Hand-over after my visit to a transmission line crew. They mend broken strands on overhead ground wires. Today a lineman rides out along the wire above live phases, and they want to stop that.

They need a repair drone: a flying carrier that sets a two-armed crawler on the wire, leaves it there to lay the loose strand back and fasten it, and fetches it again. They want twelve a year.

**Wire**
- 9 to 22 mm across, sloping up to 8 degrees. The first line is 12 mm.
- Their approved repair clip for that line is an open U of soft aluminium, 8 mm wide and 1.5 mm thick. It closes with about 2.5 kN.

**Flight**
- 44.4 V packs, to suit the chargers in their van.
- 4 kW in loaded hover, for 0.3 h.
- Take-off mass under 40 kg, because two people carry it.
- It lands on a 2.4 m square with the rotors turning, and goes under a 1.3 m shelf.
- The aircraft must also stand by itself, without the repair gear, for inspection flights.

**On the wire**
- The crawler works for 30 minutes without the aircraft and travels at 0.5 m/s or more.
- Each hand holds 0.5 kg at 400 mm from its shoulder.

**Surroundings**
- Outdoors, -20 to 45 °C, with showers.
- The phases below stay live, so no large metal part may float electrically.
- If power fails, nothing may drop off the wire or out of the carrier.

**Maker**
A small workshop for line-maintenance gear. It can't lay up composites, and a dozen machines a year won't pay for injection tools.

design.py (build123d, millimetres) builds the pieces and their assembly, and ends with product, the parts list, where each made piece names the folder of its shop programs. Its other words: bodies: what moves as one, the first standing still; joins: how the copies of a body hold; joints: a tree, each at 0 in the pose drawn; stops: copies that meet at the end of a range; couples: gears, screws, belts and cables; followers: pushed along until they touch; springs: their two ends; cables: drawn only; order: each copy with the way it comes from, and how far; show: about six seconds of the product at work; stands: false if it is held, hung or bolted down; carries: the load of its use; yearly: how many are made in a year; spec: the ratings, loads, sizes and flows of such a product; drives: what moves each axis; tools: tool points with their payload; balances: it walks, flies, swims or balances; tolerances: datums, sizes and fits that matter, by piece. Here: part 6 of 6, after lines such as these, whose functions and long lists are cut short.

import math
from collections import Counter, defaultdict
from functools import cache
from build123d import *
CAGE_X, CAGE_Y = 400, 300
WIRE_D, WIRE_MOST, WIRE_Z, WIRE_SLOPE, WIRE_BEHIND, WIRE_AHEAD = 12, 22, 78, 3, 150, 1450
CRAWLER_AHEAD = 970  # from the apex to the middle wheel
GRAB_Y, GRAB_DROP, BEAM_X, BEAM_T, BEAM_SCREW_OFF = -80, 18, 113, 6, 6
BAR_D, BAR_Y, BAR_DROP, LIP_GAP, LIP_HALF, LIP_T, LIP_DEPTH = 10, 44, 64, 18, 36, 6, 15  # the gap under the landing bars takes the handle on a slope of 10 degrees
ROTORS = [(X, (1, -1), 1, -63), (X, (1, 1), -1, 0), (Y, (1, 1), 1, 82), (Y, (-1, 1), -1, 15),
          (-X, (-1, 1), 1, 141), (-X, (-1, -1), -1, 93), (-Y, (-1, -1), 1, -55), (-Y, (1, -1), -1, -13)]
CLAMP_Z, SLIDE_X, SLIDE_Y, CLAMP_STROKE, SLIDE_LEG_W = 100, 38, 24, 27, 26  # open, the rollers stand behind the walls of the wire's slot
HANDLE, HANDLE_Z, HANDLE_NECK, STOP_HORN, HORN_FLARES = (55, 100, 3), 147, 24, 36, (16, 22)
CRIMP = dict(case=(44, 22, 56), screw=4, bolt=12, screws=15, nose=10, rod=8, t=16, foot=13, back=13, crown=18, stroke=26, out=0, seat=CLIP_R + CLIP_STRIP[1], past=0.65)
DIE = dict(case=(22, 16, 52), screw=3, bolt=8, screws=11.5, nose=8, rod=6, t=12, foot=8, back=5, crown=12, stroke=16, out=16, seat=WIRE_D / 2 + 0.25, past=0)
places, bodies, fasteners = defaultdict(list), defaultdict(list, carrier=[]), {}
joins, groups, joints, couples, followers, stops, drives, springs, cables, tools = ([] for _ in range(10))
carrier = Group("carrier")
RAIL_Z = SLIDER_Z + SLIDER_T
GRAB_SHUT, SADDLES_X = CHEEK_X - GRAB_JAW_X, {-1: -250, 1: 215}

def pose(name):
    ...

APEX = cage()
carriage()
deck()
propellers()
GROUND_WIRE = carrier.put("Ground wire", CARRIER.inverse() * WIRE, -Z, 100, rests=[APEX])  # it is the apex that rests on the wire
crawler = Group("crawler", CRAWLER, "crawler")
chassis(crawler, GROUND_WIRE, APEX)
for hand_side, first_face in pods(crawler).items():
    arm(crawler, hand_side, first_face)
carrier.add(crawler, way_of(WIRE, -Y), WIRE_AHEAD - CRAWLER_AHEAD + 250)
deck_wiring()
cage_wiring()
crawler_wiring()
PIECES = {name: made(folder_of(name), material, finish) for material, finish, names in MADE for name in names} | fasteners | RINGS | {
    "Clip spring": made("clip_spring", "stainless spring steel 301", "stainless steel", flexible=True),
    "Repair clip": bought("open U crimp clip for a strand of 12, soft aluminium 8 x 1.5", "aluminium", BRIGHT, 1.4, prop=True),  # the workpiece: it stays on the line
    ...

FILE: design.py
def docked(above):
    """Travel and lift at which the handle's tall horn bears on the grab's front bar, with that bar so far above the handle."""
    slope, height = math.radians(WIRE_SLOPE), HANDLE_Z + HANDLE[2] + BAR_D / 2 + above
    y = GRAB_Y - BAR_Y - CAGE_Y
    z = (height - y * math.sin(slope)) / math.cos(slope)
    return {"travel": round(y * math.cos(slope) - z * math.sin(slope) + CRAWLER_AHEAD + (HANDLE[1] - BAR_D) / 2, 2), "lift": round(z + WIRE_Z - RAIL_Z + GRAB_DROP + BAR_DROP, 2)}


JAWS_OPEN, READY = {"right jaw": 0, "left jaw": -DIE["stroke"]}, docked(HORN_FLARES[1] + 4)
WORK = [(pose("clear") | JAWS_OPEN, 0.9), (pose("near"), 0.3), (pose("beside"), 0.2), (pose("on the wire"), 0.15), ({"left jaw": 0}, 0.2), ({"travel": -150}, 0.6),
        ({"right jaw": CRIMP["stroke"]}, 0.35), (JAWS_OPEN, 0.2), (pose("beside"), 0.15), (pose("near"), 0.2), (pose("clear"), 0.3), (pose("stowed") | {"lift": READY["lift"]}, 0.7),
        (READY, 1.1), (docked(0), 0.3), ({"grab": GRAB_SHUT}, 0.35), ({"clamp": CLAMP_STROKE}, 0.3)]
SHOW = [{"move": move | {f"rotor {n}": round(1080 * sum(t for _, t in WORK[:k])) for n in range(1, len(ROTORS) + 1)}, "seconds": seconds} for k, (move, seconds) in enumerate(WORK, 1)]

product = {
    "name": "Power line repair drone with lift cage and two-armed wire crawler",
    "yearly": 12,
    "pieces": PIECES,
    "bodies": dict(bodies),
    "joins": joins,
    "joints": joints,
    "stops": stops,
    "couples": couples,
    "followers": followers,
    "springs": springs,
    "drives": drives,
    "tools": tools,
    "carries": [{"on": ["Grab jaw-1", "Grab jaw-2"], "newtons": 100}],  # the crawler, hanging from the grab
    # Aircraft, 44.4 V from two packs, each through its 150 A fuse and plug, 16 mm2 leads and power switch to bolted terminals on the power board: 90 A in hover, 288 A at the motors' peak.
    #   The stop switch in the rear wall opens the enable loops of both power switches, which cuts rotors, lift and grab; the remote disarms the flight controller.
    #   The power board feeds eight speed controllers (36 A each at most), and these their motors by sleeved leads with bullet plugs. The flight controller commands them
    #   by a lead each, and reads the voltage from the board and each pack's current from its switch.
    #   Converter, 5 V 8 A: flight controller (with altimeter, three lamps, the receiver and its two antennas, the radio and its whip under the deck) and vision computer (with three cameras).
    #   Converter, 24 V 6 A: the coiled feed to the cage's drive board, which also carries the flight controller's CAN. Bus 1 and bus 2 carry 24 V and CAN to the lift motors (1.5 A each),
    #   motor 2 is the grab's motor and encoder (1 A), host the cage's radio, sensor and handle 5 V and CAN for the two wire cameras and the handle sensor.
    # Crawler, 22.2 V from two packs (30 A each, and either can open the clamp) through the pack switch to its drive board: 18 A with all drives at their rating, 34 A at their peak.
    #   Its stop switch opens that switch's enable loop, which cuts every drive and lets the brakes fall in.
    #   Motor 1 is the travel motor (6 A at most) with encoder and brake, motor 2 the clamp's motor and encoder (1 A), host the computer (with stereo camera and antenna).
    #   Bus 1 and bus 2 (7 A each, 13.5 A at peak; 15 A fuse, two pins and 1.5 mm2 a pole) run through the hollow shafts of the right and left arm, from actuator to actuator,
    #   each with its own driver, encoder and brake, to the tool's cylinder.
    # Earth: a brush on the V and one on the crawler's rear yoke lie on the wire. A braid joins the first to cage and deck; the second reaches both tools by the frame and the buses' screens.
    # Leads of several cores are drawn as one, and their small plugs are left out
    "cables": cables,
    "order": groups + carrier.steps,
    "show": SHOW,
    "tolerances": {"together": [["Deck tray", "Deck rib"]]},  # the rivet holes are reamed through both, with the rib clamped in place
    "stands": False,
    "balances": True,
    "spec": {"grams": 30000, "volts": 44.4, "watts": 4000, "run_hours": 0.3, "use": "outdoor", "celsius": [-20, 45]},
}
